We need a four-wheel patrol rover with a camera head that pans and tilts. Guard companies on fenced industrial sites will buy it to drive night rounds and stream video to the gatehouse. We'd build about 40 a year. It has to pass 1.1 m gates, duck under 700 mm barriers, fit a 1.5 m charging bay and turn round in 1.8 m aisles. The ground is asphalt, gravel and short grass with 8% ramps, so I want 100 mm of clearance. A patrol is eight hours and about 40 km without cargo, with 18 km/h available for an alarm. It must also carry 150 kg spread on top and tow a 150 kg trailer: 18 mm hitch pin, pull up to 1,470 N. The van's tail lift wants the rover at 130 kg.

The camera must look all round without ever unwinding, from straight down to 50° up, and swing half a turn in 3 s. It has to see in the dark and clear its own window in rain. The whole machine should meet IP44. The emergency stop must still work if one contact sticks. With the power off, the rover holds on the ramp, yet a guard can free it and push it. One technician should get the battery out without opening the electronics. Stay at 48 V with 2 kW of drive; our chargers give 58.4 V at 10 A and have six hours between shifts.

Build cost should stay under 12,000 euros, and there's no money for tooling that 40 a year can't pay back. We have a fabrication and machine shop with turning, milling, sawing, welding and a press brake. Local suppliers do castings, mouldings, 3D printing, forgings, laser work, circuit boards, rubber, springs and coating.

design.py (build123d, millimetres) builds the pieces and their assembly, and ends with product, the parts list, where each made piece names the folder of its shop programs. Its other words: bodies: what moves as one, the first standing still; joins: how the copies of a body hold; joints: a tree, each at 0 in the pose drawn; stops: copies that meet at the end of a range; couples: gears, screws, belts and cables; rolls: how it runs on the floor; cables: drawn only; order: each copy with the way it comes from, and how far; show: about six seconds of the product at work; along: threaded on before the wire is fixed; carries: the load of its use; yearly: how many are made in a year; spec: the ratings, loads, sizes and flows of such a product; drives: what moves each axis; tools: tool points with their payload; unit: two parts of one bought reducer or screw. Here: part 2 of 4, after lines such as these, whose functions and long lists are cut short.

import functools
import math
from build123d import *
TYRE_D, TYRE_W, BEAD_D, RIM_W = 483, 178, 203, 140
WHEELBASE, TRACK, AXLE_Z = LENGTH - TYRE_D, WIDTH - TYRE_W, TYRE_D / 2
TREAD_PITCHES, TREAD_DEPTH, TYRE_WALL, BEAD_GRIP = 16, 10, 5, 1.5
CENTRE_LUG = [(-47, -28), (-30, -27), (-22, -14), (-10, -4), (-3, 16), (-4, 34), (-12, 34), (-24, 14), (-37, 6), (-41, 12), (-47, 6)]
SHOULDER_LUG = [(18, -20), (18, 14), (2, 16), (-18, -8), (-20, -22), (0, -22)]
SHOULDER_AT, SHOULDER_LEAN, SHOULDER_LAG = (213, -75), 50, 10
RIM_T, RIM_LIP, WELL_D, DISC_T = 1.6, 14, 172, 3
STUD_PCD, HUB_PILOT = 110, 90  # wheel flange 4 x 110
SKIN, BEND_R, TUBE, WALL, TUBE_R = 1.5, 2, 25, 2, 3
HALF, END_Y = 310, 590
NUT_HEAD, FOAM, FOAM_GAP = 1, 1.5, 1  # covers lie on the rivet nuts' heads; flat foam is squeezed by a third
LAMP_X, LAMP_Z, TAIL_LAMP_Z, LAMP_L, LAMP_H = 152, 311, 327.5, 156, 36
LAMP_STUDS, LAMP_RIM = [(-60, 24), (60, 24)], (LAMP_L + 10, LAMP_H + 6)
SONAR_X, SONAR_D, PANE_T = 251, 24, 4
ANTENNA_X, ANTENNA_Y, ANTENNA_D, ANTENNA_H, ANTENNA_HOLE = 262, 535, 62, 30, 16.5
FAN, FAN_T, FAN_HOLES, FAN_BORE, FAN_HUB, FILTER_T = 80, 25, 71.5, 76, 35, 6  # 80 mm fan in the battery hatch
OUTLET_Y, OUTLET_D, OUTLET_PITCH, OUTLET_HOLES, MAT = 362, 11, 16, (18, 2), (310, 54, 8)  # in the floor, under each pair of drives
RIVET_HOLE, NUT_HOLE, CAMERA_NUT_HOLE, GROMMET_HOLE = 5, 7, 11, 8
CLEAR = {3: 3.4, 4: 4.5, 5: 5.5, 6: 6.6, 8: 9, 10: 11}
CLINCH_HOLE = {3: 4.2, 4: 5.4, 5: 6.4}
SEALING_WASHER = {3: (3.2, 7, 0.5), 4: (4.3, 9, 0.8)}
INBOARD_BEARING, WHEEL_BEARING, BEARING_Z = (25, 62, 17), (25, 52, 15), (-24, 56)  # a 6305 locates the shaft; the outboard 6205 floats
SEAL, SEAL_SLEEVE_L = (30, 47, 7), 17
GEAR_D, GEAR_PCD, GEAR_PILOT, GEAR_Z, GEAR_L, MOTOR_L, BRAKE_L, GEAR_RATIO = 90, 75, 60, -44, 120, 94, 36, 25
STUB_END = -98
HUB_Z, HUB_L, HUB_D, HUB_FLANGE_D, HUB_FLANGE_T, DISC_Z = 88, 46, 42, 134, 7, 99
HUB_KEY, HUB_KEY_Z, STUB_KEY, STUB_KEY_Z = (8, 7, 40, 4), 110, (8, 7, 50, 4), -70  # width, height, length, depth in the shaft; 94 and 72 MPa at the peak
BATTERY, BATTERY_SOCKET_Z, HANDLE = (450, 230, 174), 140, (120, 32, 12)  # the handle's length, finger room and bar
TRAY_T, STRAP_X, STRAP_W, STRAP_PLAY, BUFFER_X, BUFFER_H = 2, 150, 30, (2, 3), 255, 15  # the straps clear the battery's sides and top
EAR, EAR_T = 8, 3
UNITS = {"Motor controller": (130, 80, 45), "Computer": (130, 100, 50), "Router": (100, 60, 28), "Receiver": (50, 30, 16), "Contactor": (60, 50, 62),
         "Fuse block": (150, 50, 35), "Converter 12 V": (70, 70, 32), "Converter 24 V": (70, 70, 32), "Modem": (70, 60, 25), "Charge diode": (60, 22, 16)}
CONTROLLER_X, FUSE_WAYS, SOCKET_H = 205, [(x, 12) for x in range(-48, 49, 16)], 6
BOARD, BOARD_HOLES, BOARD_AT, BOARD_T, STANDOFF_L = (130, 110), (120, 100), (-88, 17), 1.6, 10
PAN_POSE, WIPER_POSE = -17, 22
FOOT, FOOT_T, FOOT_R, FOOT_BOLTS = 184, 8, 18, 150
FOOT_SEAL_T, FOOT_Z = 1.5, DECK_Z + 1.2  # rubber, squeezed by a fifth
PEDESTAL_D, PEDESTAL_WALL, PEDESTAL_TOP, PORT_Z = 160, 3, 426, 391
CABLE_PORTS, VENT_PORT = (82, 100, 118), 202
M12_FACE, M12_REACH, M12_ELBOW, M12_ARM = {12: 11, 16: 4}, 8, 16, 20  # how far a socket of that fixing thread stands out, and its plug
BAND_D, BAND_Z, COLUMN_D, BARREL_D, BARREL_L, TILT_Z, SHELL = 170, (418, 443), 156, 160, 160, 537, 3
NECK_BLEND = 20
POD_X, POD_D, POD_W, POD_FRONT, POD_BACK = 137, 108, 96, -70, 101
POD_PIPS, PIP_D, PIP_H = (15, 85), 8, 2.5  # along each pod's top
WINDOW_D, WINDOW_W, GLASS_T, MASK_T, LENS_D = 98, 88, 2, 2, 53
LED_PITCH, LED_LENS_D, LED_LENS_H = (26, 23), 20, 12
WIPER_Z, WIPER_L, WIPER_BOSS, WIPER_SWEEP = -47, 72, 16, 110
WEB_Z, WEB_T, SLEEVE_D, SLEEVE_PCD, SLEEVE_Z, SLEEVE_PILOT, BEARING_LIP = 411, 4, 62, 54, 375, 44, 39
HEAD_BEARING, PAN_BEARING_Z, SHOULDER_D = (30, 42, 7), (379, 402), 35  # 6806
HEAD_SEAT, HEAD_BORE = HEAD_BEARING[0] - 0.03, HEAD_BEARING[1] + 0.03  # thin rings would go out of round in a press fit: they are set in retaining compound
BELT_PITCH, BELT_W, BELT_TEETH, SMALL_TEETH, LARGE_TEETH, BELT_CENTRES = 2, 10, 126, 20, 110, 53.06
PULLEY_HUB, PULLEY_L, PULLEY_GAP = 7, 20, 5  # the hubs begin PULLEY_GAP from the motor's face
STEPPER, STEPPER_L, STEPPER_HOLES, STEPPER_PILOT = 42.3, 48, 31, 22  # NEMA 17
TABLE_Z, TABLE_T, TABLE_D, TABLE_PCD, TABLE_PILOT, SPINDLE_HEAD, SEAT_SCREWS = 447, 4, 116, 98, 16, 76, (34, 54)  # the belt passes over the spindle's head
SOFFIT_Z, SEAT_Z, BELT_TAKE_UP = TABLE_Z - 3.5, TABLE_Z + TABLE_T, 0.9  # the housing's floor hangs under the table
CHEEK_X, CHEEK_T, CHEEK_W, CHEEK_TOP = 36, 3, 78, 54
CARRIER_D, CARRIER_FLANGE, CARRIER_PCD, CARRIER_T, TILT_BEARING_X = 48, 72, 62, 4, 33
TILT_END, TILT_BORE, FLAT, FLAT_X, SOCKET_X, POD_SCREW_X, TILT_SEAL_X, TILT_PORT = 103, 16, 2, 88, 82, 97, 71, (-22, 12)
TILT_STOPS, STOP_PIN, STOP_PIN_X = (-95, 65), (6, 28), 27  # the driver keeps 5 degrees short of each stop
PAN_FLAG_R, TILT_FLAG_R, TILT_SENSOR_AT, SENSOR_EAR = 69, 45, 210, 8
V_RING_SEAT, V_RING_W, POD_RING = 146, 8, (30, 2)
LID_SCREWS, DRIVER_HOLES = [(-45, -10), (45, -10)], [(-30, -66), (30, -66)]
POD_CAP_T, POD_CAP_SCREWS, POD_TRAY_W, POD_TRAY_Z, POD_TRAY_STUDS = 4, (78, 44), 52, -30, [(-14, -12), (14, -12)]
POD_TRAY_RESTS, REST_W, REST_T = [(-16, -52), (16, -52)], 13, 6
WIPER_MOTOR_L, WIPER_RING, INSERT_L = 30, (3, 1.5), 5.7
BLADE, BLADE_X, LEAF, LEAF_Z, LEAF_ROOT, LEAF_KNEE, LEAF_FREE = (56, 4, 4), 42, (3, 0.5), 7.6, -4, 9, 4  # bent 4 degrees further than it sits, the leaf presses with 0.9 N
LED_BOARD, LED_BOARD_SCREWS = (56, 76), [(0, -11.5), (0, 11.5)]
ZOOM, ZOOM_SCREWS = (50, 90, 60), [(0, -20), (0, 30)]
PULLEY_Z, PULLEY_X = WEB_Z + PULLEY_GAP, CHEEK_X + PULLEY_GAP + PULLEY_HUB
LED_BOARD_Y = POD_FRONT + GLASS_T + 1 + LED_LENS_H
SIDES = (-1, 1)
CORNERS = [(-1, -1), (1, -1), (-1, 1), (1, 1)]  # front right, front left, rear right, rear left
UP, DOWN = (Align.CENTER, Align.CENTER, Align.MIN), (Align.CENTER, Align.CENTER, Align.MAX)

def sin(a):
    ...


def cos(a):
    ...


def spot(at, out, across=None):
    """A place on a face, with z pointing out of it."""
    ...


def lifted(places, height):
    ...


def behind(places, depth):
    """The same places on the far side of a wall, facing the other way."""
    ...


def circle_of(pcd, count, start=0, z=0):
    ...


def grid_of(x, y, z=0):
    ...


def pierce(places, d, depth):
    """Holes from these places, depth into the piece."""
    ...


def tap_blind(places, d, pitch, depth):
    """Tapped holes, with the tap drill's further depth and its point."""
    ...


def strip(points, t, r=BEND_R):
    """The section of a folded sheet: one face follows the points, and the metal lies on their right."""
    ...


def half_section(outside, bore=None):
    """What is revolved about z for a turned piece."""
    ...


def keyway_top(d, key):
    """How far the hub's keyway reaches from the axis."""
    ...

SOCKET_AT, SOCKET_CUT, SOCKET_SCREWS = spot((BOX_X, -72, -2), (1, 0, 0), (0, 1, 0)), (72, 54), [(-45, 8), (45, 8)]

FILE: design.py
MOTOR_Z = GEAR_Z - GEAR_L
BRAKE_Z = MOTOR_Z - MOTOR_L


def make_gearbox_case():
    with BuildPart() as case:
        revolve(half_section([(GEAR_D, MOTOR_Z, MOTOR_Z + 14, 1, 1), (GEAR_D - 6, MOTOR_Z + 14, GEAR_Z - 22, 0, 0), (GEAR_D, GEAR_Z - 22, GEAR_Z, 1, 0.5), (GEAR_PILOT - 0.03, GEAR_Z, GEAR_Z + 3, 0, 0.5)],
                             [(14.1, MOTOR_Z, MOTOR_Z + 12, 0, 0), (66, MOTOR_Z + 12, GEAR_Z - 24, 0, 0), (40.1, GEAR_Z - 24, GEAR_Z + 3, 0, 0)]), Axis.Z)
        pierce(circle_of(GEAR_PCD, 4, 45, GEAR_Z), 6, 19)
    return case.part


def make_gearbox_output():
    """The planet carriers, between the case's thrust faces; the last has a keyed bore of 25 H7 and no bearing of its own: it rides on the wheel shaft."""
    bore, floor, back = WHEEL_BEARING[0], STUB_END - 3, MOTOR_Z + 12.1
    with BuildPart() as output:
        revolve(half_section([(64, back, GEAR_Z - 24.1, 2, 2), (40, GEAR_Z - 24.1, GEAR_Z + 3, 0, 0.5)]), Axis.Z)
        with Locations((0, 0, back)):
            Cylinder(7.5, 18, align=UP, mode=Mode.SUBTRACT)
        with Locations((0, 0, floor)):
            Cylinder(bore / 2, GEAR_Z + 3 - floor, align=UP, mode=Mode.SUBTRACT)
            Box(keyway_top(bore, STUB_KEY), STUB_KEY[0], GEAR_Z + 3 - floor, align=(Align.MIN, Align.CENTER, Align.MIN), mode=Mode.SUBTRACT)
    return output.part


def make_motor_case():
    with BuildPart() as case:
        revolve(half_section([(87, BRAKE_Z, BRAKE_Z + 14, 1, 1), (80, BRAKE_Z + 14, MOTOR_Z - 12, 0, 0), (GEAR_D, MOTOR_Z - 12, MOTOR_Z, 1, 1)],
                             [(11.1, BRAKE_Z, BRAKE_Z + 14, 0, 0), (41, BRAKE_Z + 14, MOTOR_Z - 12, 0, 0), (14.1, MOTOR_Z - 12, MOTOR_Z, 0, 0)]), Axis.Z)
        with Locations((34, 0, BRAKE_Z + 30)):  # the socket for phases and Hall sensors
            Box(20, 20, 26)
    return case.part


def make_motor_rotor():
    """Brake disc, magnets, shaft and sun pinion."""
    with BuildPart() as rotor:
        revolve(half_section([(24, BRAKE_Z - 18, BRAKE_Z - 6, 0.5, 0), (60, BRAKE_Z - 6, BRAKE_Z - 0.1, 0, 0), (11, BRAKE_Z - 0.1, BRAKE_Z + 14.1, 0, 0),
                              (40, BRAKE_Z + 14.1, MOTOR_Z - 12.1, 1, 1), (14, MOTOR_Z - 12.1, MOTOR_Z + 29, 0, 0.5)]), Axis.Z)
    return rotor.part


def make_brake():
    with BuildPart() as brake:
        revolve(half_section([(87, BRAKE_Z - BRAKE_L, BRAKE_Z - 12, 1.5, 0.5), (80, BRAKE_Z - 12, BRAKE_Z, 0, 0)], [(26, BRAKE_Z - BRAKE_L, BRAKE_Z - 6.1, 0.5, 0), (62, BRAKE_Z - 6.1, BRAKE_Z, 0, 0)]), Axis.Z)
        with Locations(*circle_of(72, 3, 60, BRAKE_Z - BRAKE_L)):
            Cylinder(3.5, 4, align=DOWN)
    return brake.part


# ======================================================================== Wheel
def make_rim():
    """Drop-centre steel rim, 8 x 5.5 inch, about the wheel's middle plane."""
    seat, well, lip = BEAD_D / 2, WELL_D / 2, BEAD_D / 2 + RIM_LIP
    half = [(lip, RIM_W / 2 + 8), (lip, RIM_W / 2), (seat, RIM_W / 2), (seat, 42), (well, 26)]
    face = DISC_Z + HALF - TRACK / 2
    with BuildPart() as rim:
        with BuildSketch(Plane.XZ):
            add(strip(half + [(r, -z) for r, z in half[::-1]], RIM_T, 3))
            with Locations((HUB_PILOT / 2, face)):
                Rectangle(well - RIM_T / 2 - HUB_PILOT / 2, DISC_T, align=(Align.MIN, Align.MIN))
        revolve(axis=Axis.Z)
        pierce(circle_of(STUD_PCD, 4, 45, face + DISC_T), CLEAR[10], DISC_T + 1)
        with Locations(Rot(0, 0, 150) * spot(((seat + well) / 2 - 1, 0, 35), (-1, 0, 1))):  # the valve
            Cone(6, 4, 14, align=UP)
            Cylinder(3.8, 30, align=UP)
    return rim.part


def tyre_section(crown, shoulder, side, bead):
    """Half of a rounded section from the crown to the bead, mirrored; points are (radius, z)."""
    with BuildSketch(Plane.XZ) as section:
        with BuildLine():
            top = ThreePointArc((shoulder[0], -shoulder[1]), (crown, 0), shoulder)
            round_edge = TangentArc(shoulder, side, tangent=top % 1)
            wall = TangentArc(side, bead[0], tangent=round_edge % 1)
            feet = Polyline(*bead)
            mirror([round_edge, wall, *feet.edges()], Plane.XZ)
            Line(bead[-1], (bead[-1][0], -bead[-1][1]))
        make_face()
    return section.sketch


def make_tyre():
    """Knobby 19 x 7.00-8; its arrows point the way that it rolls, counter-clockwise about z."""
    crown, seat, edge = TYRE_D / 2 - TREAD_DEPTH, BEAD_D / 2, RIM_W / 2
    with BuildPart(mode=Mode.PRIVATE) as envelope:
        revolve(tyre_section(TYRE_D / 2, (233.5, 46), (176, TYRE_W / 2), [(150, 83), (140, 70)]), Axis.Z)
    lugs, pitch = [], 360 / TREAD_PITCHES
    lean = (cos(SHOULDER_LEAN), 0, -sin(SHOULDER_LEAN))
    for outline, plane, lag in ((CENTRE_LUG, Plane(origin=(crown - 16, 0, 0), x_dir=(0, 0, 1), z_dir=(1, 0, 0)), 0),
                                (SHOULDER_LUG, Plane(origin=(SHOULDER_AT[0], 0, SHOULDER_AT[1]), x_dir=(sin(SHOULDER_LEAN), 0, cos(SHOULDER_LEAN)), z_dir=lean).offset(-20), SHOULDER_LAG)):
        with BuildPart(mode=Mode.PRIVATE) as lug:
            extrude(plane * Face(Wire.make_polygon([(u, -v) for u, v in outline])), amount=32, dir=plane.z_dir)
            add(envelope.part, mode=Mode.INTERSECT)
        lugs += [(lug.part, -lag), (lug.part.mirror(Plane.XY), pitch / 2 - lag)]
    with BuildPart() as tyre:
        revolve(tyre_section(crown, (225, 42), (166, 86), [(seat + RIM_LIP + 0.5, edge + 2), (seat + RIM_LIP + 0.5, edge), (seat + 3, edge), (seat - BEAD_GRIP, edge - 3 - BEAD_GRIP)]), Axis.Z)
        add([lug.rotate(Axis.Z, k * pitch + lag + 3, transform=True) for k in range(TREAD_PITCHES) for lug, lag in lugs])
        revolve(tyre_section(crown - TYRE_WALL, (220.5, 40.5), (166, 86 - TYRE_WALL), [(seat + RIM_LIP, edge - 8), (seat - BEAD_GRIP - 1, edge - 13)]), Axis.Z, mode=Mode.SUBTRACT)
    return tyre.part


# ======================================================================== Camera pedestal; z as in the product
def port(angle):
    return Rot(0, 0, angle) * spot((PEDESTAL_D / 2, 0, PORT_Z), (1, 0, 0), (0, 0, 1))


PAN_MOTOR = Rot(0, 0, -90) * Pos(BELT_CENTRES, 0, WEB_Z)
PAN_SENSOR = Rot(0, 0, 20) * Pos(PAN_FLAG_R, 0, WEB_Z + WEB_T)
WEB_GROMMET = PAN_SENSOR * Pos(-16, 0)  # for the sensor's lead
SLEEVE_SCREWS = circle_of(SLEEVE_PCD, 3, 90, WEB_Z + WEB_T)
RING_SCREWS = behind(circle_of(SLEEVE_PCD, 3, 30), 6 - SLEEVE_Z)
BEARING_TOP = PAN_BEARING_Z[1] + HEAD_BEARING[2]
SLEEVE_OUTSIDE = [(SLEEVE_D, SLEEVE_Z, WEB_Z, 0.5, 0.5), (SLEEVE_PILOT, WEB_Z, WEB_Z + WEB_T - 0.5, 0, 0.5)]
SLEEVE_BORE = [(HEAD_BORE, SLEEVE_Z, BEARING_TOP, 0.5, 0), (BEARING_LIP, BEARING_TOP, WEB_Z + WEB_T - 0.5, 0, 0.3)]
RETAINER_OUTSIDE = [(SLEEVE_D, SLEEVE_Z - 3, SLEEVE_Z, 0.5, 0.3), (HEAD_BEARING[1] - 0.05, SLEEVE_Z, PAN_BEARING_Z[0], 0, 0.3)]
RETAINER_BORE = [(BEARING_LIP, SLEEVE_Z - 3, PAN_BEARING_Z[0], 0.3, 0)]
SPACER_L, COLLAR_L = PAN_BEARING_Z[1] - PAN_BEARING_Z[0] - HEAD_BEARING[2], PULLEY_Z - BEARING_TOP
SPACER_OUTSIDE, SPACER_BORE = [(HEAD_BEARING[1] - 0.1, 0, SPACER_L, 0.3, 0.3)], [(38, 0, SPACER_L, 0.3, 0.3)]
COLLAR_OUTSIDE, COLLAR_BORE = [(34, 0, COLLAR_L, 0.3, 0.3)], [(HEAD_BEARING[0] + 0.1, 0, COLLAR_L, 0.3, 0.3)]
PAN_CLIP, CLIP_Z, RING_TOP = (28.6, 1.5, 5, 3.5), PAN_BEARING_Z[0] - 1.6, 400  # DIN 471, 30 x 1.5
SPINDLE_OUTSIDE = [(HEAD_SEAT, CLIP_Z - 3, CLIP_Z, 0.5, 0), (PAN_CLIP[0], CLIP_Z, PAN_BEARING_Z[0], 0, 0), (HEAD_SEAT, PAN_BEARING_Z[0], PULLEY_Z + PULLEY_L, 0, 0),
                   (44, PULLEY_Z + PULLEY_L, PULLEY_Z + PULLEY_L + 1.5, 0.3, 0), (SPINDLE_HEAD, PULLEY_Z + PULLEY_L + 1.5, TABLE_Z, 0.5, 0.5), (TABLE_PILOT, TABLE_Z, SEAT_Z, 0, 0.5)]
SPINDLE_BORE = [(23, CLIP_Z - 3, RING_TOP, 0.5, 0), (8, RING_TOP, SEAT_Z, 0, 0.8)]
TABLE_NUTS, CHEEK_SCREWS = circle_of(TABLE_PCD, 4, 0, SEAT_Z), grid_of(*SEAT_SCREWS, SEAT_Z + CHEEK_T)
TABLE_SCREWS = behind(TABLE_NUTS, SEAT_Z - SOFFIT_Z)
SET_FLAT, SET_FLAT_L = 1, 6


def make_camera_foot():
    with BuildPart() as foot:
        with BuildSketch():
            RectangleRounded(FOOT, FOOT, FOOT_R)
            Circle(PEDESTAL_D / 2 + 0.15, mode=Mode.SUBTRACT)
        extrude(amount=FOOT_T)
        with Locations(*grid_of(FOOT_BOLTS, FOOT_BOLTS, FOOT_T)):
            CounterSinkHole(CLEAR[8] / 2, 9, counter_sink_angle=90)
    return foot.part


def make_foot_gasket():
    with BuildPart() as seal:
        with BuildSketch():
            RectangleRounded(FOOT, FOOT, FOOT_R)
            Circle(PEDESTAL_D / 2 - PEDESTAL_WALL, mode=Mode.SUBTRACT)
            with GridLocations(FOOT_BOLTS, FOOT_BOLTS, 2, 2):
                Circle(CLEAR[8] / 2, mode=Mode.SUBTRACT)
        extrude(amount=FOOT_SEAL_T)
    return seal.part


def make_pedestal():
    with BuildPart() as pedestal:
        with BuildSketch(Plane.XY.offset(FOOT_Z)):
            Circle(PEDESTAL_D / 2)
            Circle(PEDESTAL_D / 2 - PEDESTAL_WALL, mode=Mode.SUBTRACT)
        extrude(amount=PEDESTAL_TOP - FOOT_Z)
        pierce([port(a) for a in (*CABLE_PORTS, VENT_PORT)], 12.2, PEDESTAL_WALL + 2)
    return pedestal.part


def stepper_slots(place, depth):
    """Slots for a NEMA 17 motor, along the place's x, to tighten its belt."""
    with BuildSketch(Plane(place)) as slots:
        SlotCenterToCenter(2 * BELT_TAKE_UP, STEPPER_PILOT + 0.4)
        with GridLocations(STEPPER_HOLES, STEPPER_HOLES, 2, 2):
            SlotCenterToCenter(2 * BELT_TAKE_UP, CLEAR[3])
    extrude(slots.sketch, amount=depth, mode=Mode.SUBTRACT)


def make_pedestal_web():
    with BuildPart() as web:
        with BuildSketch(Plane.XY.offset(WEB_Z)):
            Circle(PEDESTAL_D / 2 - PEDESTAL_WALL - 0.1)
            Circle(SLEEVE_PILOT / 2 + 0.1, mode=Mode.SUBTRACT)
        extrude(amount=WEB_T)
        stepper_slots(PAN_MOTOR, WEB_T)
        pierce(SLEEVE_SCREWS, CLEAR[3], WEB_T + 1)
        pierce([PAN_SENSOR * Pos(0, SENSOR_EAR)], 3, WEB_T + 1)
        pierce([WEB_GROMMET], GROMMET_HOLE, WEB_T + 1)
    return web.part


def make_pan_sleeve():
    with BuildPart() as sleeve:
        revolve(half_section(SLEEVE_OUTSIDE, SLEEVE_BORE), Axis.Z)
        tap_blind(lifted(SLEEVE_SCREWS, -WEB_T) + lifted(RING_SCREWS, -6), 3, 0.5, 8)
    return sleeve.part


def make_bearing_retainer():
    with BuildPart() as retainer:
        revolve(half_section(RETAINER_OUTSIDE, RETAINER_BORE), Axis.Z)
        pierce(RING_SCREWS, CLEAR[3], 7)
    return retainer.part


def make_bearing_spacer():
    with BuildPart() as spacer:
        revolve(half_section(SPACER_OUTSIDE, SPACER_BORE), Axis.Z)
    return spacer.part


def make_pulley_collar():
    with BuildPart() as collar:
        revolve(half_section(COLLAR_OUTSIDE, COLLAR_BORE), Axis.Z)
    return collar.part


def make_pan_spindle():
    with BuildPart() as spindle:
        revolve(half_section(SPINDLE_OUTSIDE, SPINDLE_BORE), Axis.Z)
        with Locations((HEAD_BEARING[0] / 2 - SET_FLAT, 0, PULLEY_Z + PULLEY_HUB / 2)):
            Box(5, 20, SET_FLAT_L, align=(Align.MIN, Align.CENTER, Align.CENTER), mode=Mode.SUBTRACT)
        pierce(CHEEK_SCREWS, 5, SEAT_Z + CHEEK_T - PULLEY_Z - PULLEY_L)
    return spindle.part


def make_pan_table():
    """With the cradle's four screws out, it lifts off with the whole head and lays the belt open."""
    with BuildPart() as table:
        with BuildSketch(Plane.XY.offset(TABLE_Z)):
            Circle(TABLE_D / 2)
            Circle(TABLE_PILOT / 2 + 0.2, mode=Mode.SUBTRACT)
        extrude(amount=TABLE_T)
        pierce(TABLE_NUTS, CLINCH_HOLE[4], TABLE_T + 1)
        pierce(CHEEK_SCREWS, CLEAR[5], CHEEK_T + TABLE_T + 1)
    return table.part


# ======================================================================== Camera housing; z as in the product
TILT_AXIS = spot((0, 0, TILT_Z), (1, 0, 0), (0, 0, -1))  # its x points down, its z along the shaft
LID_SCREW_PLACES = [spot((s * BARREL_L / 2, y, TILT_Z + z), (s, 0, 0)) for s in SIDES for y, z in LID_SCREWS]


@functools.cache
def head_shell():
    """The T of column and barrel, before it is parted at the tilt axis."""
    inner_l, skirt, seat, shoulder = BARREL_L - 2 * SHELL, PEDESTAL_D / 2 + 1.5, V_RING_SEAT / 2, PEDESTAL_TOP + V_RING_W
    with BuildPart() as shell:
        with Locations(TILT_AXIS * Rot(0, 0, 180)):
            Cylinder(BARREL_D / 2, BARREL_L + 4 * NECK_BLEND)
        with Locations((0, 0, BAND_Z[0])):
            Cylinder(COLUMN_D / 2, TILT_Z - BAND_Z[0], align=UP)
        fillet([e for e in shell.edges() if e.geom_type not in (GeomType.LINE, GeomType.CIRCLE)], NECK_BLEND)
        with Locations((0, 0, TILT_Z)):
            Box(BARREL_L, 2 * BARREL_D, 2 * BARREL_D, mode=Mode.INTERSECT)
        fillet([e for end in shell.faces().filter_by(Axis.X) for e in end.edges()], 4)
        with BuildSketch(Plane.XZ) as band:
            Polygon((0, BAND_Z[0]), (BAND_D / 2, BAND_Z[0]), (BAND_D / 2, BAND_Z[1] - 1), (COLUMN_D / 2 - 1, BAND_Z[1] + 3), (0, BAND_Z[1] + 3), align=None)
            fillet(band.vertices().group_by(Axis.X)[-1].sort_by(Axis.Y)[-1], 4)
        revolve(axis=Axis.Z)
        with Locations(TILT_AXIS * Rot(0, 0, 180)):
            Cylinder(BARREL_D / 2 - SHELL, inner_l, mode=Mode.SUBTRACT)
        with Locations((0, 0, TABLE_Z)):
            Cylinder(COLUMN_D / 2 - SHELL, TILT_Z - 10 - TABLE_Z, align=UP, mode=Mode.SUBTRACT)
        with BuildSketch(Plane.XZ):  # the band overhangs the pedestal; inside it a spigot carries the V-ring
            Polygon((0, BAND_Z[0]), (skirt, BAND_Z[0]), (skirt, shoulder), (seat, shoulder), (seat, PEDESTAL_TOP + 2.5), (seat - 0.5, PEDESTAL_TOP + 2), (seat - 2.5, PEDESTAL_TOP + 2),
                    (seat - 2.5, SOFFIT_Z), (0, SOFFIT_Z), align=None)
        revolve(axis=Axis.Z, mode=Mode.SUBTRACT)
        for s in SIDES:  # pockets that pinch the shaft's seals
            with Locations(spot((s * (TILT_SEAL_X - 2), 0, TILT_Z), (s, 0, 0))):
                Cylinder(SEAL[1] / 2 + SHELL, inner_l / 2 - TILT_SEAL_X + 2, align=UP)
                Cylinder(SEAL[0] / 2 + 1.5, 20, align=UP, mode=Mode.SUBTRACT)
                with Locations((0, 0, 2)):
                    Cylinder(SEAL[1] / 2 - 0.25, SEAL[2], align=UP, mode=Mode.SUBTRACT)
    return shell.part


def make_head_housing():
    with BuildPart() as housing:
        add(head_shell())
        split(bisect_by=Plane.XY.offset(TILT_Z), keep=Keep.BOTTOM)  # the seam to the lid
        pierce([Pos(0, 0, TABLE_Z)], SPINDLE_HEAD + 1.5, 5)
        pierce(TABLE_SCREWS, CLEAR[4], 5)
        pierce(LID_SCREW_PLACES, CLEAR[3], SHELL + 1)
        with Locations(Rot(0, 0, 20 - PAN_POSE) * Pos(PAN_FLAG_R, 0, SOFFIT_Z)):  # the pan axis' home flag
            Box(1.4, 8, SOFFIT_Z - WEB_Z - WEB_T - 5.5, align=DOWN)
            Box(5, 8, 15, align=DOWN)
        with Locations(*[(s * (BARREL_L / 2 - 4), e * BARREL_D / 2, TILT_Z) for s, e in CORNERS]):  # notches to prise the lid off
            Box(12, 3, 3, align=DOWN, mode=Mode.SUBTRACT)
    return housing.part


def make_head_lid():
    inside = BARREL_L / 2 - SHELL
    with BuildPart() as lid:
        add(head_shell())
        split(bisect_by=Plane.XY.offset(TILT_Z), keep=Keep.TOP)
        with BuildSketch(Plane.XY.offset(TILT_Z)):  # room for the gasket; the halves meet at the seals' pockets
            Rectangle(BARREL_L + 2, BARREL_D + 2)
            Rectangle(2 * inside, BARREL_D - 2 * SHELL - 0.2, mode=Mode.SUBTRACT)
            Rectangle(BARREL_L + 2, SEAL[1], mode=Mode.SUBTRACT)
        extrude(amount=FOAM_GAP, mode=Mode.SUBTRACT)
        for s in SIDES:  # lugs that reach into the housing
            with Locations(*[(s * (inside - 3.5), y, TILT_Z + z - 6) for y, z in LID_SCREWS]):
                Box(7, 12, 26, align=UP)
        pierce(lifted(LID_SCREW_PLACES, -SHELL), 4, 8)
    return lid.part


def make_lid_gasket():
    """One of two, from seal to seal."""
    with BuildPart() as foam:
        with BuildSketch(Plane.XY.offset(TILT_Z)):
            RectangleRounded(BARREL_L, BARREL_D, 4)
            Rectangle(BARREL_L - 2 * SHELL, BARREL_D - 2 * SHELL, mode=Mode.SUBTRACT)
            split(bisect_by=Plane.XZ.offset(SEAL[1] / 2))
        extrude(amount=FOAM)
    return foam.part


# ---- Tilt cradle. A cheek stands about the tilt axis: x down, z outward
# On the left, the carrier's two outer screws are long: a pin in the shaft meets them at the ends of its travel
STOP_SWING = (TILT_STOPS[1] - TILT_STOPS[0]) / 2 + math.degrees(math.asin((STOP_PIN[0] + 4) / CARRIER_PCD))
CARRIER_SCREWS = [Rot(0, 0, 180 + k * STOP_SWING) * Pos(CARRIER_PCD / 2, 0, CHEEK_X + CHEEK_T + CARRIER_T) for k in (0, 1, -1)]
STOP_PIN_AT = Rot(0, 0, 180 + sum(TILT_STOPS) / 2) * spot(((SHOULDER_D - 1) / 2, 0, STOP_PIN_X), (1, 0, 0))
TILT_MOTOR = Pos(BELT_CENTRES, 0, CHEEK_X)
TILT_SENSOR = Rot(0, 0, TILT_SENSOR_AT) * Pos(TILT_FLAG_R, 0, CHEEK_X + CHEEK_T)
DRIVER_POSTS = [Pos(-z, y, CHEEK_X) for y, z in DRIVER_HOLES]
CARRIER_OUTSIDE = [(CARRIER_D, TILT_BEARING_X - 1, CHEEK_X + CHEEK_T, 0.5, 0), (CARRIER_FLANGE, CHEEK_X + CHEEK_T, CHEEK_X + CHEEK_T + CARRIER_T, 0.3, 0.5)]
CARRIER_BORE = [(HEAD_BORE, TILT_BEARING_X - 1, TILT_BEARING_X + HEAD_BEARING[2], 0.5, 0), (BEARING_LIP, TILT_BEARING_X + HEAD_BEARING[2], CHEEK_X + CHEEK_T + CARRIER_T, 0, 0.3)]
TILT_OUTSIDE = [(HEAD_SEAT, -TILT_END, -TILT_BEARING_X, 1, 0), (SHOULDER_D - 1, -TILT_BEARING_X, TILT_BEARING_X, 0.3, 0.3), (HEAD_SEAT, TILT_BEARING_X, TILT_END, 0, 1)]
TILT_INSIDE = [(TILT_BORE, -TILT_END, TILT_END, 0.8, 0.8)]
SET_SCREW_X = PULLEY_X + PULLEY_L - PULLEY_HUB / 2


def make_cradle_cheek():
    drop, outer = TILT_Z - SEAT_Z, CHEEK_X + CHEEK_T
    with BuildPart() as cheek:
        with BuildSketch(Plane.XZ):
            add(strip([(-CHEEK_TOP, outer), (drop, outer), (drop, 9)], CHEEK_T, 3))
        extrude(amount=CHEEK_W / 2, both=True)
        fillet(cheek.edges().filter_by(Axis.Z).group_by(Axis.X)[0], 12)
        pierce([Pos(0, 0, outer)], CARRIER_D + 0.2, CHEEK_T + 1)
        pierce(lifted(CARRIER_SCREWS, -CARRIER_T), CLINCH_HOLE[4], CHEEK_T + 1)
        pierce(lifted(DRIVER_POSTS, CHEEK_T) + [TILT_SENSOR * Pos(0, SENSOR_EAR)], CLINCH_HOLE[3], CHEEK_T + 1)
        stepper_slots(TILT_MOTOR, CHEEK_T)
        pierce([spot((drop, s * SEAT_SCREWS[1] / 2, SEAT_SCREWS[0] / 2), (1, 0, 0)) for s in SIDES], CLEAR[5], CHEEK_T + 1)
    return cheek.part


def make_bearing_carrier():
    with BuildPart() as carrier:
        revolve(half_section(CARRIER_OUTSIDE, CARRIER_BORE), Axis.Z)
        pierce(CARRIER_SCREWS, CLEAR[4], CARRIER_T + 1)
    return carrier.part


def make_tilt_shaft():
    radius = HEAD_BEARING[0] / 2
    with BuildPart() as shaft:
        revolve(half_section(TILT_OUTSIDE, TILT_INSIDE), Axis.Z)
        for s in SIDES:  # D ends for the pods; flats for the screws of pulley and flag
            with Locations((radius - FLAT, 0, s * (FLAT_X + TILT_END + 1) / 2)):
                Box(5, 20, TILT_END + 1 - FLAT_X, align=(Align.MIN, Align.CENTER, Align.CENTER), mode=Mode.SUBTRACT)
            with Locations((radius - SET_FLAT, 0, s * SET_SCREW_X)):
                Box(5, 20, SET_FLAT_L, align=(Align.MIN, Align.CENTER, Align.CENTER), mode=Mode.SUBTRACT)
        pierce([spot((radius, 0, s * POD_SCREW_X), (1, 0, 0)) for s in SIDES], 4, radius - 2)
        pierce([spot((SHOULDER_D / 2, 0, TILT_PORT[0]), (1, 0, 0))], TILT_PORT[1], SHOULDER_D / 2)
        pierce([STOP_PIN_AT], STOP_PIN[0], (SHOULDER_D - 1) / 2 - 3)
    return shaft.part


def make_tilt_flag():
    """A collar with a vane that darkens the home sensor whenever the pods look above level, so the driver knows which way home lies."""
    top, arc = SET_SCREW_X - 4, TILT_STOPS[1] + 3
    foot, outer, inner = CHEEK_X + CHEEK_T + 5.5, TILT_FLAG_R + 0.7, TILT_FLAG_R - 0.7
    with BuildPart() as flag:
        with BuildSketch(Plane.XZ.rotated((0, 0, TILT_SENSOR_AT - arc))):
            Polygon((20, top), (inner, top), (inner, foot), (outer, foot), (outer, top + 3), (20, top + 3), align=None)
        revolve(axis=Axis.Z, revolution_arc=arc)
        with BuildSketch(Plane.XY.offset(top)):
            Circle(22)
            Circle(HEAD_BEARING[0] / 2 + 0.2, mode=Mode.SUBTRACT)
        extrude(amount=8)
        pierce([spot((22, 0, SET_SCREW_X), (1, 0, 0))], 2.3, 8)
    return flag.part


# ======================================================================== Pods: origin on the tilt axis, looking toward -y
def across(y):
    """The plane across a pod at y, with x as in the pod, and z looking forward."""
    return Plane.XZ.offset(-y)


def pod_outline(d, w, y=0):
    with BuildSketch(across(y)) as outline:
        Circle(d / 2)
        Rectangle(w, d + 2, mode=Mode.INTERSECT)
        fillet(outline.vertices(), 10)
    return outline.sketch


POD_END = POD_BACK + FOAM_GAP + POD_CAP_T  # the inserts stand proud by the gap, and the cap lies on them
LEDGE_Y = POD_FRONT + GLASS_T + MASK_T
WIPER_MOTOR_Y = LEDGE_Y + SHELL
CAP_SCREWS = [spot((i * POD_CAP_SCREWS[0] / 2, POD_END, j * POD_CAP_SCREWS[1] / 2), (0, 1, 0)) for i, j in CORNERS]
TRAY_STUDS = [spot((x, POD_END, z), (0, 1, 0)) for x, z in POD_TRAY_STUDS]
LED_SCREWS = [spot((x, LED_BOARD_Y, z), (0, -1, 0)) for x, z in LED_BOARD_SCREWS]
ZOOM_SCREW_PLACES = [spot((x, y, POD_TRAY_Z - TRAY_T), (0, 0, -1)) for x, y in ZOOM_SCREWS]
LEDS = [(i * LED_PITCH[0] / 2, j * LED_PITCH[1]) for j in (1, 0, -1) for i in SIDES]
REST_SCREWS = [spot((x, y, POD_TRAY_Z - TRAY_T - REST_T), (0, 0, -1)) for x, y in POD_TRAY_RESTS]
POD_SCREW_Z, POD_RING_X = FLAT - HEAD_BEARING[0] / 2 - 9, (SOCKET_X + FLAT_X) / 2
WIPER_AT = spot((0, POD_FRONT, WIPER_Z), (0, -1, 0), (1, 0, 0))


def socket_at(side, x):
    """side: where the pod sits on the shaft; its socket looks the other way."""
    return spot((side * (x - POD_X), 0, 0), (side, 0, 0), (0, 0, -1))


def pod_screw(side):
    return spot((side * (POD_SCREW_X - POD_X), 0, POD_SCREW_Z), (0, 0, -1))


def pod_rib(x, width, top, y, length):
    """Rises from a pod's floor to top, and runs back from y."""
    with BuildSketch(across(y)) as rib:
        with Locations((x, top)):
            Rectangle(width, POD_D, align=(Align.CENTER, Align.MAX))
        add(across(0).to_local_coords(pod_outline(POD_D - SHELL, POD_W - SHELL)), mode=Mode.INTERSECT)
    extrude(rib.sketch, amount=length, dir=(0, 1, 0))

def pod_shell(side):
    with BuildPart() as shell:
        extrude(pod_outline(POD_D, POD_W, POD_FRONT), amount=POD_BACK - POD_FRONT, dir=(0, 1, 0))
        fillet(shell.faces().sort_by(Axis.Y)[0].edges(), 1.5)
        extrude(pod_outline(POD_D - 2 * SHELL, POD_W - 2 * SHELL, WIPER_MOTOR_Y), amount=POD_BACK - POD_FRONT, dir=(0, 1, 0), mode=Mode.SUBTRACT)
        extrude(pod_outline(WINDOW_D, WINDOW_W, POD_FRONT), amount=GLASS_T + MASK_T, dir=(0, 1, 0), mode=Mode.SUBTRACT)
        extrude(pod_outline(WINDOW_D - 12, WINDOW_W - 12, POD_FRONT), amount=10, dir=(0, 1, 0), mode=Mode.SUBTRACT)
        with Locations(*lifted(CAP_SCREWS, POD_BACK - POD_END)):
            Cylinder(4.5, 12, align=DOWN)
        for p in CAP_SCREWS:
            with Locations((math.copysign(POD_CAP_SCREWS[0] / 2 + 3.5, p.position.X), POD_BACK - 6, p.position.Z)):
                Box(7, 12, 9)
        pierce(lifted(CAP_SCREWS, POD_BACK - POD_END), 4, 8)
        with Locations(*[(0, y, POD_D / 2 - 1) for y in POD_PIPS]):
            Cylinder(PIP_D / 2, PIP_H + 1, align=UP)
        with Locations(socket_at(side, SOCKET_X)):
            Cylinder(30, POD_X - POD_W / 2 - SOCKET_X + 1, align=UP)
            Cylinder(22, TILT_END + 1.5 - SOCKET_X, align=UP)
        pod_rib(side * (POD_SCREW_X - POD_X), 15, -18, -8, 16)  # walls the screw's well off from the inside
        with BuildSketch(Plane(socket_at(side, SOCKET_X))):  # the D of the shaft; the screw draws flat onto flat
            Circle(HEAD_BEARING[0] / 2 + 0.25)
            with Locations((HEAD_BEARING[0] / 2 - FLAT, 0)):
                Rectangle(5, 30, align=(Align.MIN, Align.CENTER), mode=Mode.SUBTRACT)
        extrude(amount=TILT_END - SOCKET_X, mode=Mode.SUBTRACT)
        with Locations(socket_at(side, SOCKET_X)):
            Cylinder(HEAD_BEARING[0] / 2 + 0.25, FLAT_X - SOCKET_X, align=UP, mode=Mode.SUBTRACT)
        with Locations(socket_at(side, POD_RING_X)):  # its O-ring is squeezed by a fifth
            Cylinder(POD_RING[0] / 2 + 0.8 * POD_RING[1], 1.4 * POD_RING[1], mode=Mode.SUBTRACT)
        pierce([socket_at(side, TILT_END + 2)], TILT_BORE + 2, 4)
        pierce([pod_screw(side)], CLEAR[4], 12)
        pierce(lifted([pod_screw(side)], 30), SEALING_WASHER[4][1] + 0.6, 30 + SEALING_WASHER[4][2])
    return shell.part


def make_light_pod():
    return pod_shell(1)


def make_lens_pod():
    with BuildPart() as pod:
        add(pod_shell(-1))
        with BuildSketch(across(POD_FRONT + 1.5)):  # the chin holds the wiper's motor
            with Locations((0, WIPER_Z - 1)):
                SlotOverall(44, 22)
            add(across(0).to_local_coords(pod_outline(POD_D - SHELL, POD_W - SHELL)), mode=Mode.SUBTRACT)
        extrude(amount=-72)
        with Locations(WIPER_AT):
            Cylinder(WIPER_BOSS / 2, WIPER_MOTOR_Y - POD_FRONT, align=DOWN)
        with Locations((0, WIPER_MOTOR_Y, WIPER_Z)):
            Box(18, 24, 15.6, align=(Align.CENTER, Align.MIN, Align.CENTER))
            Box(12.5, 69, 10.5, align=(Align.CENTER, Align.MIN, Align.CENTER), mode=Mode.SUBTRACT)
        pierce([WIPER_AT], 3.5, 8)
        pierce(behind([WIPER_AT], WIPER_MOTOR_Y - POD_FRONT), WIPER_RING[0] + 1.6 * WIPER_RING[1], 2)  # its O-ring, squeezed by a fifth
        for x, y in POD_TRAY_RESTS:  # the tray's front is screwed down on two ribs
            pod_rib(x, REST_W, POD_TRAY_Z - TRAY_T, WIPER_MOTOR_Y, y + 10 - WIPER_MOTOR_Y)
            with Locations(Pos(x, y + 10, POD_TRAY_Z - TRAY_T) * Rot(45, 0, 0)):  # the lead-in
                Box(REST_W, 3, 3, mode=Mode.SUBTRACT)
        pierce(REST_SCREWS, 4, REST_T + 1)
        pierce(lifted(REST_SCREWS, 25), SEALING_WASHER[3][1] + 0.5, 25)
        with Locations(*[(-POD_W / 2, y, z) for y, z in ((84, -2), (40, -10))]):  # two pips on the outer flat
            Box(3, 22, 3)
    return pod.part


def window(y, thickness, play, wiper):
    with BuildPart() as sheet:
        extrude(pod_outline(WINDOW_D - 2 * play, WINDOW_W - 2 * play, y), amount=thickness, dir=(0, 1, 0))
        if wiper:
            pierce([WIPER_AT], WIPER_BOSS + 2 * play, 6)
    return sheet.part


def make_lens_glass():
    return window(POD_FRONT, GLASS_T, 0.5, True)


def make_light_glass():
    return window(POD_FRONT, GLASS_T, 0.5, False)


def make_lens_mask():
    with BuildPart() as mask:
        add(window(POD_FRONT + GLASS_T, MASK_T, 0.3, True))
        pierce([across(POD_FRONT).location], LENS_D, 6)
    return mask.part


def make_light_mask():
    with BuildPart() as mask:
        add(window(POD_FRONT + GLASS_T, MASK_T, 0.3, False))
        pierce([across(POD_FRONT).location * Pos(x, z) for x, z in LEDS], LED_LENS_D + 0.8, 6)
    return mask.part


def make_pod_cap():
    with BuildPart() as cap:
        extrude(pod_outline(POD_D, POD_W, POD_END), amount=POD_CAP_T, dir=(0, -1, 0))
        pierce(CAP_SCREWS, CLEAR[3], POD_CAP_T + 1)
        pierce(TRAY_STUDS, 4, POD_CAP_T + 1)
    return cap.part


def make_pod_gasket():
    with BuildPart() as seal:
        extrude(pod_outline(POD_D, POD_W, POD_BACK), amount=FOAM, dir=(0, 1, 0))
        extrude(pod_outline(POD_D - 14, POD_CAP_SCREWS[0] - 10, POD_BACK), amount=FOAM, dir=(0, 1, 0), mode=Mode.SUBTRACT)
        pierce(CAP_SCREWS, 4.2, POD_CAP_T + 2)
    return seal.part


def pod_tray(front):
    """Hangs on the pod's cap and leads heat to it; front: the points of its section ahead of the floor."""
    back = POD_END - POD_CAP_T - TRAY_T
    with BuildPart() as piece:
        with BuildSketch(Plane.YZ):
            add(strip([*front, (back, POD_TRAY_Z), (back, 12)], TRAY_T))
        extrude(amount=POD_TRAY_W / 2, both=True)
        pierce(TRAY_STUDS, CLEAR[4], POD_CAP_T + TRAY_T + 1)
    return piece.part


def make_lens_tray():
    with BuildPart() as piece:
        add(pod_tray([(POD_TRAY_RESTS[0][1] - 8, POD_TRAY_Z)]))
        pierce(ZOOM_SCREW_PLACES, CLEAR[3], TRAY_T + 1)
        pierce(lifted(REST_SCREWS, -REST_T), CLINCH_HOLE[3], TRAY_T + 1)
    return piece.part


def make_light_tray():
    leg = LED_BOARD_Y + BOARD_T + TRAY_T
    with BuildPart() as piece:
        add(pod_tray([(leg, 34), (leg, POD_TRAY_Z)]))
        pierce(LED_SCREWS, CLINCH_HOLE[3], BOARD_T + TRAY_T + 1)
    return piece.part


def make_led_board():
    with BuildPart() as board:
        with BuildSketch():
            Rectangle(*LED_BOARD)
            with Locations(*LED_BOARD_SCREWS):
                Circle(3.2 / 2, mode=Mode.SUBTRACT)
        extrude(amount=BOARD_T)
    return board.part


def make_wiper_arm():
    """z = 0 lies on the glass. A channel in its underside guides the blade, and leaves it free to lift and rock."""
    onward, eaves = (Align.MIN, Align.CENTER, Align.MIN), BLADE[2] - 1.5
    with BuildPart() as arm:
        with BuildSketch(Plane.XY.offset(0.5)):
            Circle(6)
        extrude(amount=10.5)
        chamfer(arm.edges().group_by(Axis.Z)[-1], 1)
        with BuildSketch(Plane.XY.offset(eaves)):
            Polygon((0, -4.5), (WIPER_L, -3.5), (WIPER_L, 3.5), (0, 4.5), align=None)
        extrude(amount=LEAF_Z + 2.2 - eaves)
        extrude(Plane.XY.offset(0.5) * d_shaft(3.2, 0.5), amount=5.8, mode=Mode.SUBTRACT)
        with Locations((LEAF_KNEE - 2, 0, eaves)):
            Box(WIPER_L, BLADE[1] + 0.5, LEAF_Z + 0.9 - eaves, align=onward, mode=Mode.SUBTRACT)
        with Locations((LEAF_ROOT, 0, LEAF_Z - 0.1)):  # the leaf's slot
            Box(LEAF_KNEE - LEAF_ROOT, LEAF[0] + 0.2, LEAF[1] + 0.2, align=onward, mode=Mode.SUBTRACT)
    return arm.part


def make_wiper_spring():
    """Its tip presses on the middle of the blade."""
    with BuildPart() as leaf:
        with BuildSketch(Plane.XZ):
            add(strip([(BLADE_X, BLADE[2]), (LEAF_KNEE, LEAF_Z), (LEAF_ROOT, LEAF_Z)], LEAF[1], 4 * LEAF[1]))
        extrude(amount=LEAF[0] / 2, both=True)
    return leaf.part


# ======================================================================== Bought units
def d_shaft(d, flat):
    """The section of a shaft with a flat on its +x side."""
    with BuildSketch() as section:
        Circle(d / 2)
        with Locations((d / 2 - flat, 0)):
            Rectangle(d, d, align=(Align.MIN, Align.CENTER), mode=Mode.SUBTRACT)
    return section.sketch


def make_wiper_blade():
    """Its lip gives 0.3 on the glass; the clip on its back takes the leaf's tip."""
    length, half, back = BLADE[0], BLADE[1] / 2, BLADE[2]
    with BuildPart() as blade:
        with BuildSketch(Plane.YZ.offset(BLADE_X)):
            Polygon((-0.3, -0.3), (0.3, -0.3), (0.6, 1.6), (half, 2), (half, back), (-half, back), (-half, 2), (-0.6, 1.6), align=None)
        extrude(amount=length / 2, both=True)
        with Locations((BLADE_X - 1, 0, back)):
            Box(5, 2 * half, 2, align=UP)
        with Locations((BLADE_X + 0.1, 0, back)):
            Box(5, LEAF[0] - 0.2, 1.2, align=(Align.MAX, Align.CENTER, Align.MIN), mode=Mode.SUBTRACT)
    return blade.part


def make_wiper_motor():
    with BuildPart() as motor:
        Box(12, 10, 9, align=DOWN)
        with BuildSketch(Plane.XY.offset(-9)):
            Circle(6)
            Rectangle(12, 10, mode=Mode.INTERSECT)
        extrude(amount=9 - WIPER_MOTOR_L)
        Cylinder(1.55, 6, align=DOWN, mode=Mode.SUBTRACT)
    return motor.part


def make_wiper_shaft():
    with BuildPart() as shaft:
        Cylinder(1.5, 11.8)
        extrude(d_shaft(3, 0.5), amount=13)
    return shaft.part


def make_stepper():
    with BuildPart() as motor:
        Box(STEPPER, STEPPER, STEPPER_L, align=DOWN)
        chamfer(motor.edges().filter_by(Axis.Z), 4.5)
        Cylinder(STEPPER_PILOT / 2, 2, align=UP)
        pierce([Pos(0, 0, 2)], 5.1, STEPPER_L - 4)
        pierce(grid_of(STEPPER_HOLES, STEPPER_HOLES), 3, 4.5)
        with Locations((0, -STEPPER / 2, 6 - STEPPER_L)):  # the leads' socket
            Box(16, 8, 7)
    return motor.part


def make_stepper_shaft():
    with BuildPart() as shaft:
        with Locations((0, 0, 4.5)):
            Cylinder(2.5, STEPPER_L, align=DOWN)
        extrude(d_shaft(5, 0.5), amount=24)
    return shaft.part


def pitch_radius(teeth):
    return teeth * BELT_PITCH / (2 * math.pi)


def make_pulley(teeth, bore, hub_d, screw, flanges):
    """GT2 pulley with its hub on z = 0 and a set screw's hole along x; with one flange, its free end slides into the belt."""
    tip = pitch_radius(teeth) - 0.254
    with BuildPart() as pulley:
        with BuildSketch(Plane.XY.offset(PULLEY_HUB)):
            Circle(tip)
            with PolarLocations(tip, teeth):
                Polygon((0.3, 0.75), (-0.75, 0.4), (-0.75, -0.4), (0.3, -0.75), align=None, mode=Mode.SUBTRACT)
        extrude(amount=PULLEY_L - PULLEY_HUB)
        with Locations(*[(0, 0, PULLEY_HUB), (0, 0, PULLEY_L - 1)][:flanges]):
            Cylinder(tip + 1.9, 1, align=UP)
        Cylinder(hub_d / 2, PULLEY_HUB, align=UP)
        Hole(bore / 2)
        pierce([spot((hub_d / 2, 0, PULLEY_HUB / 2), (1, 0, 0))], screw, hub_d / 2)
    return pulley.part


def make_belt():
    """In place round the large pulley at the origin and the small one on +x; its teeth are left out."""
    large, small = pitch_radius(LARGE_TEETH), pitch_radius(SMALL_TEETH)
    lean = math.degrees(math.asin((large - small) / BELT_CENTRES))
    with BuildPart() as belt:
        with BuildSketch():
            for lift, mode in ((0.6, Mode.ADD), (-0.254, Mode.SUBTRACT)):
                a = ((large + lift) * sin(lean), (large + lift) * cos(lean))
                b = (BELT_CENTRES + (small + lift) * sin(lean), (small + lift) * cos(lean))
                with BuildLine():
                    Line(a, b)
                    ThreePointArc(b, (BELT_CENTRES + small + lift, 0), (b[0], -b[1]))
                    Line((b[0], -b[1]), (a[0], -a[1]))
                    ThreePointArc((a[0], -a[1]), (-large - lift, 0), a)
                make_face(mode=mode)
        extrude(amount=BELT_W / 2, both=True)
    return belt.part


def make_slip_ring():
    with BuildPart() as ring:
        Cylinder(SLEEVE_D / 2, 3, align=DOWN)
        with Locations((0, 0, -9)):
            Cylinder(11, RING_TOP - SLEEVE_Z + 10, align=UP)
        pierce([Pos(0, 0, RING_TOP - SLEEVE_Z + 1)], 8, 22)
        pierce(circle_of(SLEEVE_PCD, 3, 30), CLEAR[3], 4)
    return ring.part


def make_slip_ring_rotor():
    with BuildPart() as rotor:
        with Locations((0, 0, RING_TOP - SLEEVE_Z - 20.9)):
            Cylinder(7.9 / 2, 36, align=UP)
    return rotor.part


def make_home_sensor():
    """Slotted light barrier; the flag passes along y."""
    with BuildPart() as sensor:
        Box(13, 6, 11, align=UP)
        with Locations((0, 0, 4)):
            Box(3.4, 6, 8, align=UP, mode=Mode.SUBTRACT)
        with Locations((0, SENSOR_EAR - 2, 0)):
            Box(7, 12, 2, align=UP)
        pierce([Pos(0, SENSOR_EAR, 2)], 3.2, 3)
    return sensor.part


def make_head_driver():
    """Decoder board with two stepper drivers; z = 0 is its back, x lies along the cheek."""
    with BuildPart() as board:
        with Locations((-5, 0, 0)):
            Box(42, 72, BOARD_T, align=UP)
        pierce([Pos(0, y, BOARD_T) for y, _ in DRIVER_HOLES], 3.2, 2)
        with Locations(*[(-2, y, BOARD_T) for y in (-13, 13)]):
            Box(20, 15, 8, align=UP)
        with Locations(*[(-21, y, BOARD_T) for y in (-24, -8, 8, 24)]):
            Box(6, 13, 7, align=UP)
    return board.part


def make_zoom_block():
    with BuildPart() as block:
        Box(*ZOOM)
        chamfer(block.edges().filter_by(Axis.Y), 3)
        with Locations(spot((0, -ZOOM[1] / 2, 0), (0, -1, 0))):
            Cylinder(LENS_D / 2 - 1, -POD_FRONT - GLASS_T - 1 - ZOOM[1] / 2, align=UP)
        front = across(POD_FRONT + GLASS_T + 1).location
        with Locations(front):
            Cone(15, LENS_D / 2 - 4, 6, align=DOWN, mode=Mode.SUBTRACT)
        with Locations(front * Pos(0, 0, -30)):  # the front element
            Sphere(28)
        with Locations((0, ZOOM[1] / 2, 0)):  # encoder boards
            Box(42, 16, 42, align=(Align.CENTER, Align.MIN, Align.CENTER))
        pierce(lifted(ZOOM_SCREW_PLACES, -TRAY_T), 3, 6)
    return block.part


def make_led_lens():
    with BuildPart() as lens:
        with BuildSketch(Plane.XZ):
            Polygon((4.5, 0), (6, 0), (LED_LENS_D / 2, LED_LENS_H - 2), (LED_LENS_D / 2, LED_LENS_H), (4, LED_LENS_H), (3, LED_LENS_H - 2), (0, LED_LENS_H - 1), (0, 5), (4.5, 5), align=None)
        revolve(axis=Axis.Z)
    return lens.part


def make_unit(name):
    """A cased unit with two ears; ribs on those that get warm, and a row of sockets on top."""
    length, width, height = UNITS[name]
    with BuildPart() as unit:
        Box(length, width, height, align=UP)
        chamfer(unit.edges().filter_by(Axis.Z), 2)
        Box(length + 4 * EAR, 20, EAR_T, align=UP)
        pierce([Pos(s * (length / 2 + EAR), 0, EAR_T) for s in SIDES], CLEAR[4], EAR_T + 1)
        if name in ("Motor controller", "Computer", "Converter 12 V", "Converter 24 V"):
            with Locations((0, 0, height)):
                with GridLocations(1, width / 6, 1, 5):
                    Box(length - 44, width / 12, 6, align=DOWN, mode=Mode.SUBTRACT)
        with Locations(*[(s * (length / 2 - 11), 0, height) for s in SIDES]):
            Box(14, width - 14, SOCKET_H, align=UP)
        if name == "Fuse block":
            with Locations(*[(x, y, height) for x, y in FUSE_WAYS]):
                Box(14, 14, SOCKET_H, align=UP)
                with Locations((0, -22)):
                    Box(5, 19, 8, align=UP)
    return unit.part


def make_brake_relay():
    with BuildPart() as relay:
        Box(29, 12.7, 15.7, align=UP)
    return relay.part


def make_battery():
    """Handle and sockets face the hatch."""
    length, room, bar = HANDLE
    onward = (Align.MIN, Align.CENTER, Align.CENTER)
    with BuildPart() as battery:
        Box(*BATTERY, align=UP)
        chamfer(battery.edges(), 4)
        with Locations(*[(BATTERY[0] / 2, s * 70, BATTERY_SOCKET_Z) for s in SIDES]):  # management and power
            Box(12, 56, 24, align=onward)
        with Locations((BATTERY[0] / 2, 0, BATTERY[2] / 2)):
            Box(room + bar, length, 16, align=onward)
            Box(room, length - 2 * bar, 16, align=onward, mode=Mode.SUBTRACT)
        fillet(battery.faces().sort_by(Axis.X)[-1].edges(), 4)
    return battery.part


def make_fan():
    """Blows toward -z, from the hatch's inner face at z = 0; frame and rotor are one, with flat blades."""
    with BuildPart() as fan:
        with BuildSketch():
            RectangleRounded(FAN, FAN, 3.5)
            Circle(FAN_BORE / 2, mode=Mode.SUBTRACT)
            Circle(FAN_HUB / 2)
            with GridLocations(FAN_HOLES, FAN_HOLES, 2, 2):
                Circle(4.3 / 2, mode=Mode.SUBTRACT)
        extrude(amount=-FAN_T)
        with Locations(*circle_of(FAN_BORE - 20, 4, 45, -FAN_T)):  # struts
            Box(24, 4, 3, align=UP)
        with Locations(*[p * Rot(40, 0, 0) for p in circle_of(FAN_BORE - 24, 7, 0, 2 - FAN_T / 2)]):
            Box(20, 18, 1.2)
    return fan.part


def make_fan_filter():
    """A louvred frame, closed by its mat."""
    with BuildPart() as cover:
        with BuildSketch():
            RectangleRounded(FAN + 4, FAN + 4, 5)
        extrude(amount=FILTER_T)
        with BuildSketch(Plane.XY.offset(FILTER_T)):
            with GridLocations(1, 8, 1, 8):
                SlotOverall(FAN_BORE - 6, 5.5)
        extrude(amount=-2, mode=Mode.SUBTRACT)
        pierce(grid_of(FAN_HOLES, FAN_HOLES, FILTER_T), CLEAR[4], FILTER_T + 1)
    return cover.part


def make_outlet_mat():
    with BuildPart() as mat:
        Box(*MAT, align=UP)
    return mat.part


def make_lamp():
    """LED bar; z = 0 is the panel's outer face."""
    with BuildPart() as lamp:
        with BuildSketch():
            RectangleRounded(LAMP_L, LAMP_H, 8)
        extrude(amount=-SKIN - FOAM_GAP)
        with BuildSketch(Plane.XY.offset(-SKIN - FOAM_GAP)):
            RectangleRounded(LAMP_L + 4, LAMP_H + 3, 9)
        extrude(amount=FOAM_GAP - 26)
        with BuildSketch(Plane.XY.offset(-SKIN - FOAM_GAP)):  # the rim for the gasket
            RectangleRounded(*LAMP_RIM, 10)
        extrude(amount=FOAM_GAP - EAR_T)
        with Locations(*[(x, LAMP_RIM[1] / 2, -SKIN) for x, _ in LAMP_STUDS]):
            Box(20, 8, EAR_T, align=(Align.CENTER, Align.MIN, Align.MAX))
        pierce([Pos(x, y, -SKIN) for x, y in LAMP_STUDS], CLEAR[4], EAR_T + 1)
    return lamp.part


def make_sonar():
    with BuildPart() as sonar:
        revolve(half_section([(18, -30, 0, 1, 0), (SONAR_D, 0, PANE_T + 1, 0, 1)]), Axis.Z)
        pierce([Pos(0, 0, PANE_T + 1)], 15, 0.5)
    return sonar.part


def make_antenna():
    with BuildPart() as antenna:
        revolve(half_section([(16, -14, 0, 1, 0), (ANTENNA_D, 0, ANTENNA_H, 1, 6)]), Axis.Z)
    return antenna.part


def make_stop_body():
    with BuildPart() as body:
        revolve(half_section([(22, -13, 0, 0.5, 0), (29.5, 0, 14, 0, 1.2)]), Axis.Z)
        pierce([Pos(0, 0, 14)], 18.2, 9)
    return body.part


def make_stop_head():
    with BuildPart() as head:
        revolve(half_section([(18, 10, 21, 0, 0), (27, 21, 30, 1, 0), (40, 30, 45, 1.5, 0)]), Axis.Z)
        fillet(head.edges().group_by(Axis.Z)[-1], 8)
    return head.part


def make_key_switch():
    with BuildPart() as switch:
        revolve(half_section([(22, -13, 0, 0.5, 0), (29, 0, 3, 0, 1.2), (17, 3, 4.5, 0, 0.5)]), Axis.Z)
        with Locations((0, 0, 4.5)):
            Box(9, 2, 8, align=DOWN, mode=Mode.SUBTRACT)
    return switch.part


def make_contact_block():
    with BuildPart() as block:
        with Locations((0, 0, -13)):
            Box(29, 29, 6, align=DOWN)
            Box(38, 20, 30, align=DOWN)
    return block.part


def make_socket_shell():
    with BuildPart() as shell:
        with BuildSketch():
            RectangleRounded(SOCKET_SCREWS[1][0] * 2 + 14, SOCKET_CUT[1] + 8, 4)
        extrude(amount=2)
        with BuildSketch(Plane.XY.offset(-24)):
            RectangleRounded(SOCKET_CUT[0] - 1, SOCKET_CUT[1] - 1, 3)
        extrude(amount=30)
        with Locations((0, 10, 6)):
            Box(64, 26, 26, align=DOWN, mode=Mode.SUBTRACT)
        with Locations((0, 10, -10)):
            Box(67, 29, 3, mode=Mode.SUBTRACT)
        with BuildSketch(Plane.XY.offset(6)):  # the service port's mouth
            with Locations((0, -15)):
                SlotOverall(60, 14)
        extrude(amount=-10, mode=Mode.SUBTRACT)
        pierce([Pos(x, y, 2) for x, y in SOCKET_SCREWS], CLEAR[4], 3)
    return shell.part


def make_socket_insert():
    with BuildPart() as insert:
        with Locations((0, 10, 7)):
            Box(64, 26, 27, align=DOWN)
            with GridLocations(28, 1, 2, 1):
                Box(20, 9, 14, align=DOWN, mode=Mode.SUBTRACT)
        with Locations((0, 10, -10)):
            Box(67, 29, 3)
    return insert.part


def make_panel_socket(d):
    """IEC 61076-2-101 M12, on a fixing thread of diameter d; its contacts are left out."""
    with BuildPart() as socket:
        revolve(half_section([(d, -10, 0, 0.5, 0), (d + 4, 0, M12_FACE[d], 0, 0.8)]), Axis.Z)
        pierce([Pos(0, 0, M12_FACE[d])], 12, M12_REACH + 0.5)
    return socket.part


def make_cable_plug(angled):
    """Moulded M12 plug, from the socket's face; its ring and body are one."""
    with BuildPart() as plug:
        revolve(half_section([(12, -M12_REACH, 0, 0.5, 0), (15, 0, 9, 0, 0.5)]), Axis.Z)
        Cylinder(6.5, M12_ELBOW + 7, align=UP)
        with Locations(plug_end(angled)):
            Cylinder(6, M12_ARM, align=DOWN)
    return plug.part


def plug_end(angled):
    return Pos(0, 0, M12_ELBOW) * Rot(0, 90 * angled, 0) * Pos(0, 0, M12_ARM)


def make_v_ring():
    """As it sits, stretched onto its spigot from a bore of 135; its lip gives 0.3 on the pedestal's rim, at z = 0."""
    with BuildPart() as ring:
        with BuildSketch(Plane.XZ):
            with Locations((V_RING_SEAT / 2 - 0.2, 0)):
                Polygon((0, V_RING_W), (0, 2.6), (6.2, -0.3), (6.7, 0.4), (1.6, 3.2), (3.9, 4), (3.9, V_RING_W), align=None)
        revolve(axis=Axis.Z)
    return ring.part


def make_vent():
    with BuildPart() as vent:
        revolve(half_section([(12, -10, 0, 0.5, 0), (19, 0, 6, 0, 2)]), Axis.Z)
    return vent.part


def make_grommet(panel, bore):
    with BuildPart() as grommet:
        revolve(half_section([(9.4, -panel - 1.5, -panel, 0.6, 0), (GROMMET_HOLE, -panel, 0, 0, 0), (11, 0, 1.5, 0, 1)], [(bore, -panel - 1.5, 1.5, 0, 0)]), Axis.Z)
    return grommet.part


def make_buffer():
    with BuildPart() as buffer:
        revolve(half_section([(5, -12, 0, 0.5, 0), (15, 0, BUFFER_H, 0, 0)]), Axis.Z)
        pierce([Pos(0, 0, BUFFER_H)], 5, 7)
    return buffer.part


# ======================================================================== Standard parts
SCREW_HEADS = {"ISO7380": {3: (5.7, 1.65, 2), 4: (7.6, 2.2, 2.5), 5: (9.5, 2.75, 3)}, "ISO4762": {4: (7, 4, 3), 6: (10, 6, 5), 8: (13, 8, 6)}, "ISO10642": {3: (6.7, 1.86, 2), 8: (17.9, 4.96, 5)},
               "TAPPING": {2.9: (5.5, 2.4, 2)}}  # diameter, height, key


def make_screw(kind, d, length):
    wide, high, key = SCREW_HEADS[kind][d]
    top = 0 if kind == "ISO10642" else high
    head = {"ISO4762": [(d / 2, 0), (wide / 2, 0), (wide / 2, 0.9 * high), (0.45 * wide, high)], "ISO10642": [(d / 2, -high), (wide / 2, 0)]}.get(
        kind, [(d / 2, 0), (wide / 2, 0), (wide / 2, 0.15 * high), (0.42 * wide, 0.6 * high), (0.22 * wide, high)])
    with BuildPart() as screw:
        with BuildSketch(Plane.XZ):
            Polygon((0, -length), (0.38 * d, -length), (d / 2, 0.12 * d - length), *head, (0, top), align=None)
        revolve(axis=Axis.Z)
        with BuildSketch(Plane.XY.offset(top)):
            RegularPolygon(key / 2, 6, major_radius=False)
        extrude(amount=-0.55 * high, mode=Mode.SUBTRACT)
    return screw.part


def make_set_screw(d, length):
    with BuildPart() as screw:
        revolve(half_section([(d, -length, 0, 0.12 * d, 0)]), Axis.Z)
        with BuildSketch():
            RegularPolygon(d / 4, 6, major_radius=False)
        extrude(amount=-0.4 * length, mode=Mode.SUBTRACT)
    return screw.part


def make_nut(d, across_flats, height, collar=0, flange_d=0):
    with BuildPart() as nut:
        with BuildSketch():
            RegularPolygon(across_flats / 2, 6, major_radius=False)
        extrude(amount=height)
        if collar:
            Cylinder(0.46 * across_flats, height + collar, align=UP)
        if flange_d:
            Cylinder(flange_d / 2, 1.5, align=UP)
        Hole(d / 2)
    return nut.part


def make_ring(bore, outside, width):
    with BuildPart() as ring:
        revolve(half_section([(outside, 0, width, 0, 0)], [(bore, 0, width, 0, 0)]), Axis.Z)
    return ring.part


def make_bearing_rings(size, parting):
    bore, outside, width = size
    return make_ring(parting + 0.1, outside, width), make_ring(bore, parting, width)


def make_seal():
    bore, outside, width = SEAL
    with BuildPart() as seal:
        with BuildSketch(Plane.XZ):
            Polygon((bore / 2, 0), (outside / 2, 0), (outside / 2, width), (outside / 2 - 2, width), (outside / 2 - 2, 2), (bore / 2 + 2.5, 2), (bore / 2 + 2.5, width - 0.5),
                    (bore / 2 + 1.5, width - 0.5), (bore / 2 - 0.2, 5), (bore / 2 + 1.2, 1.5), align=None)
        revolve(axis=Axis.Z)
    return seal.part
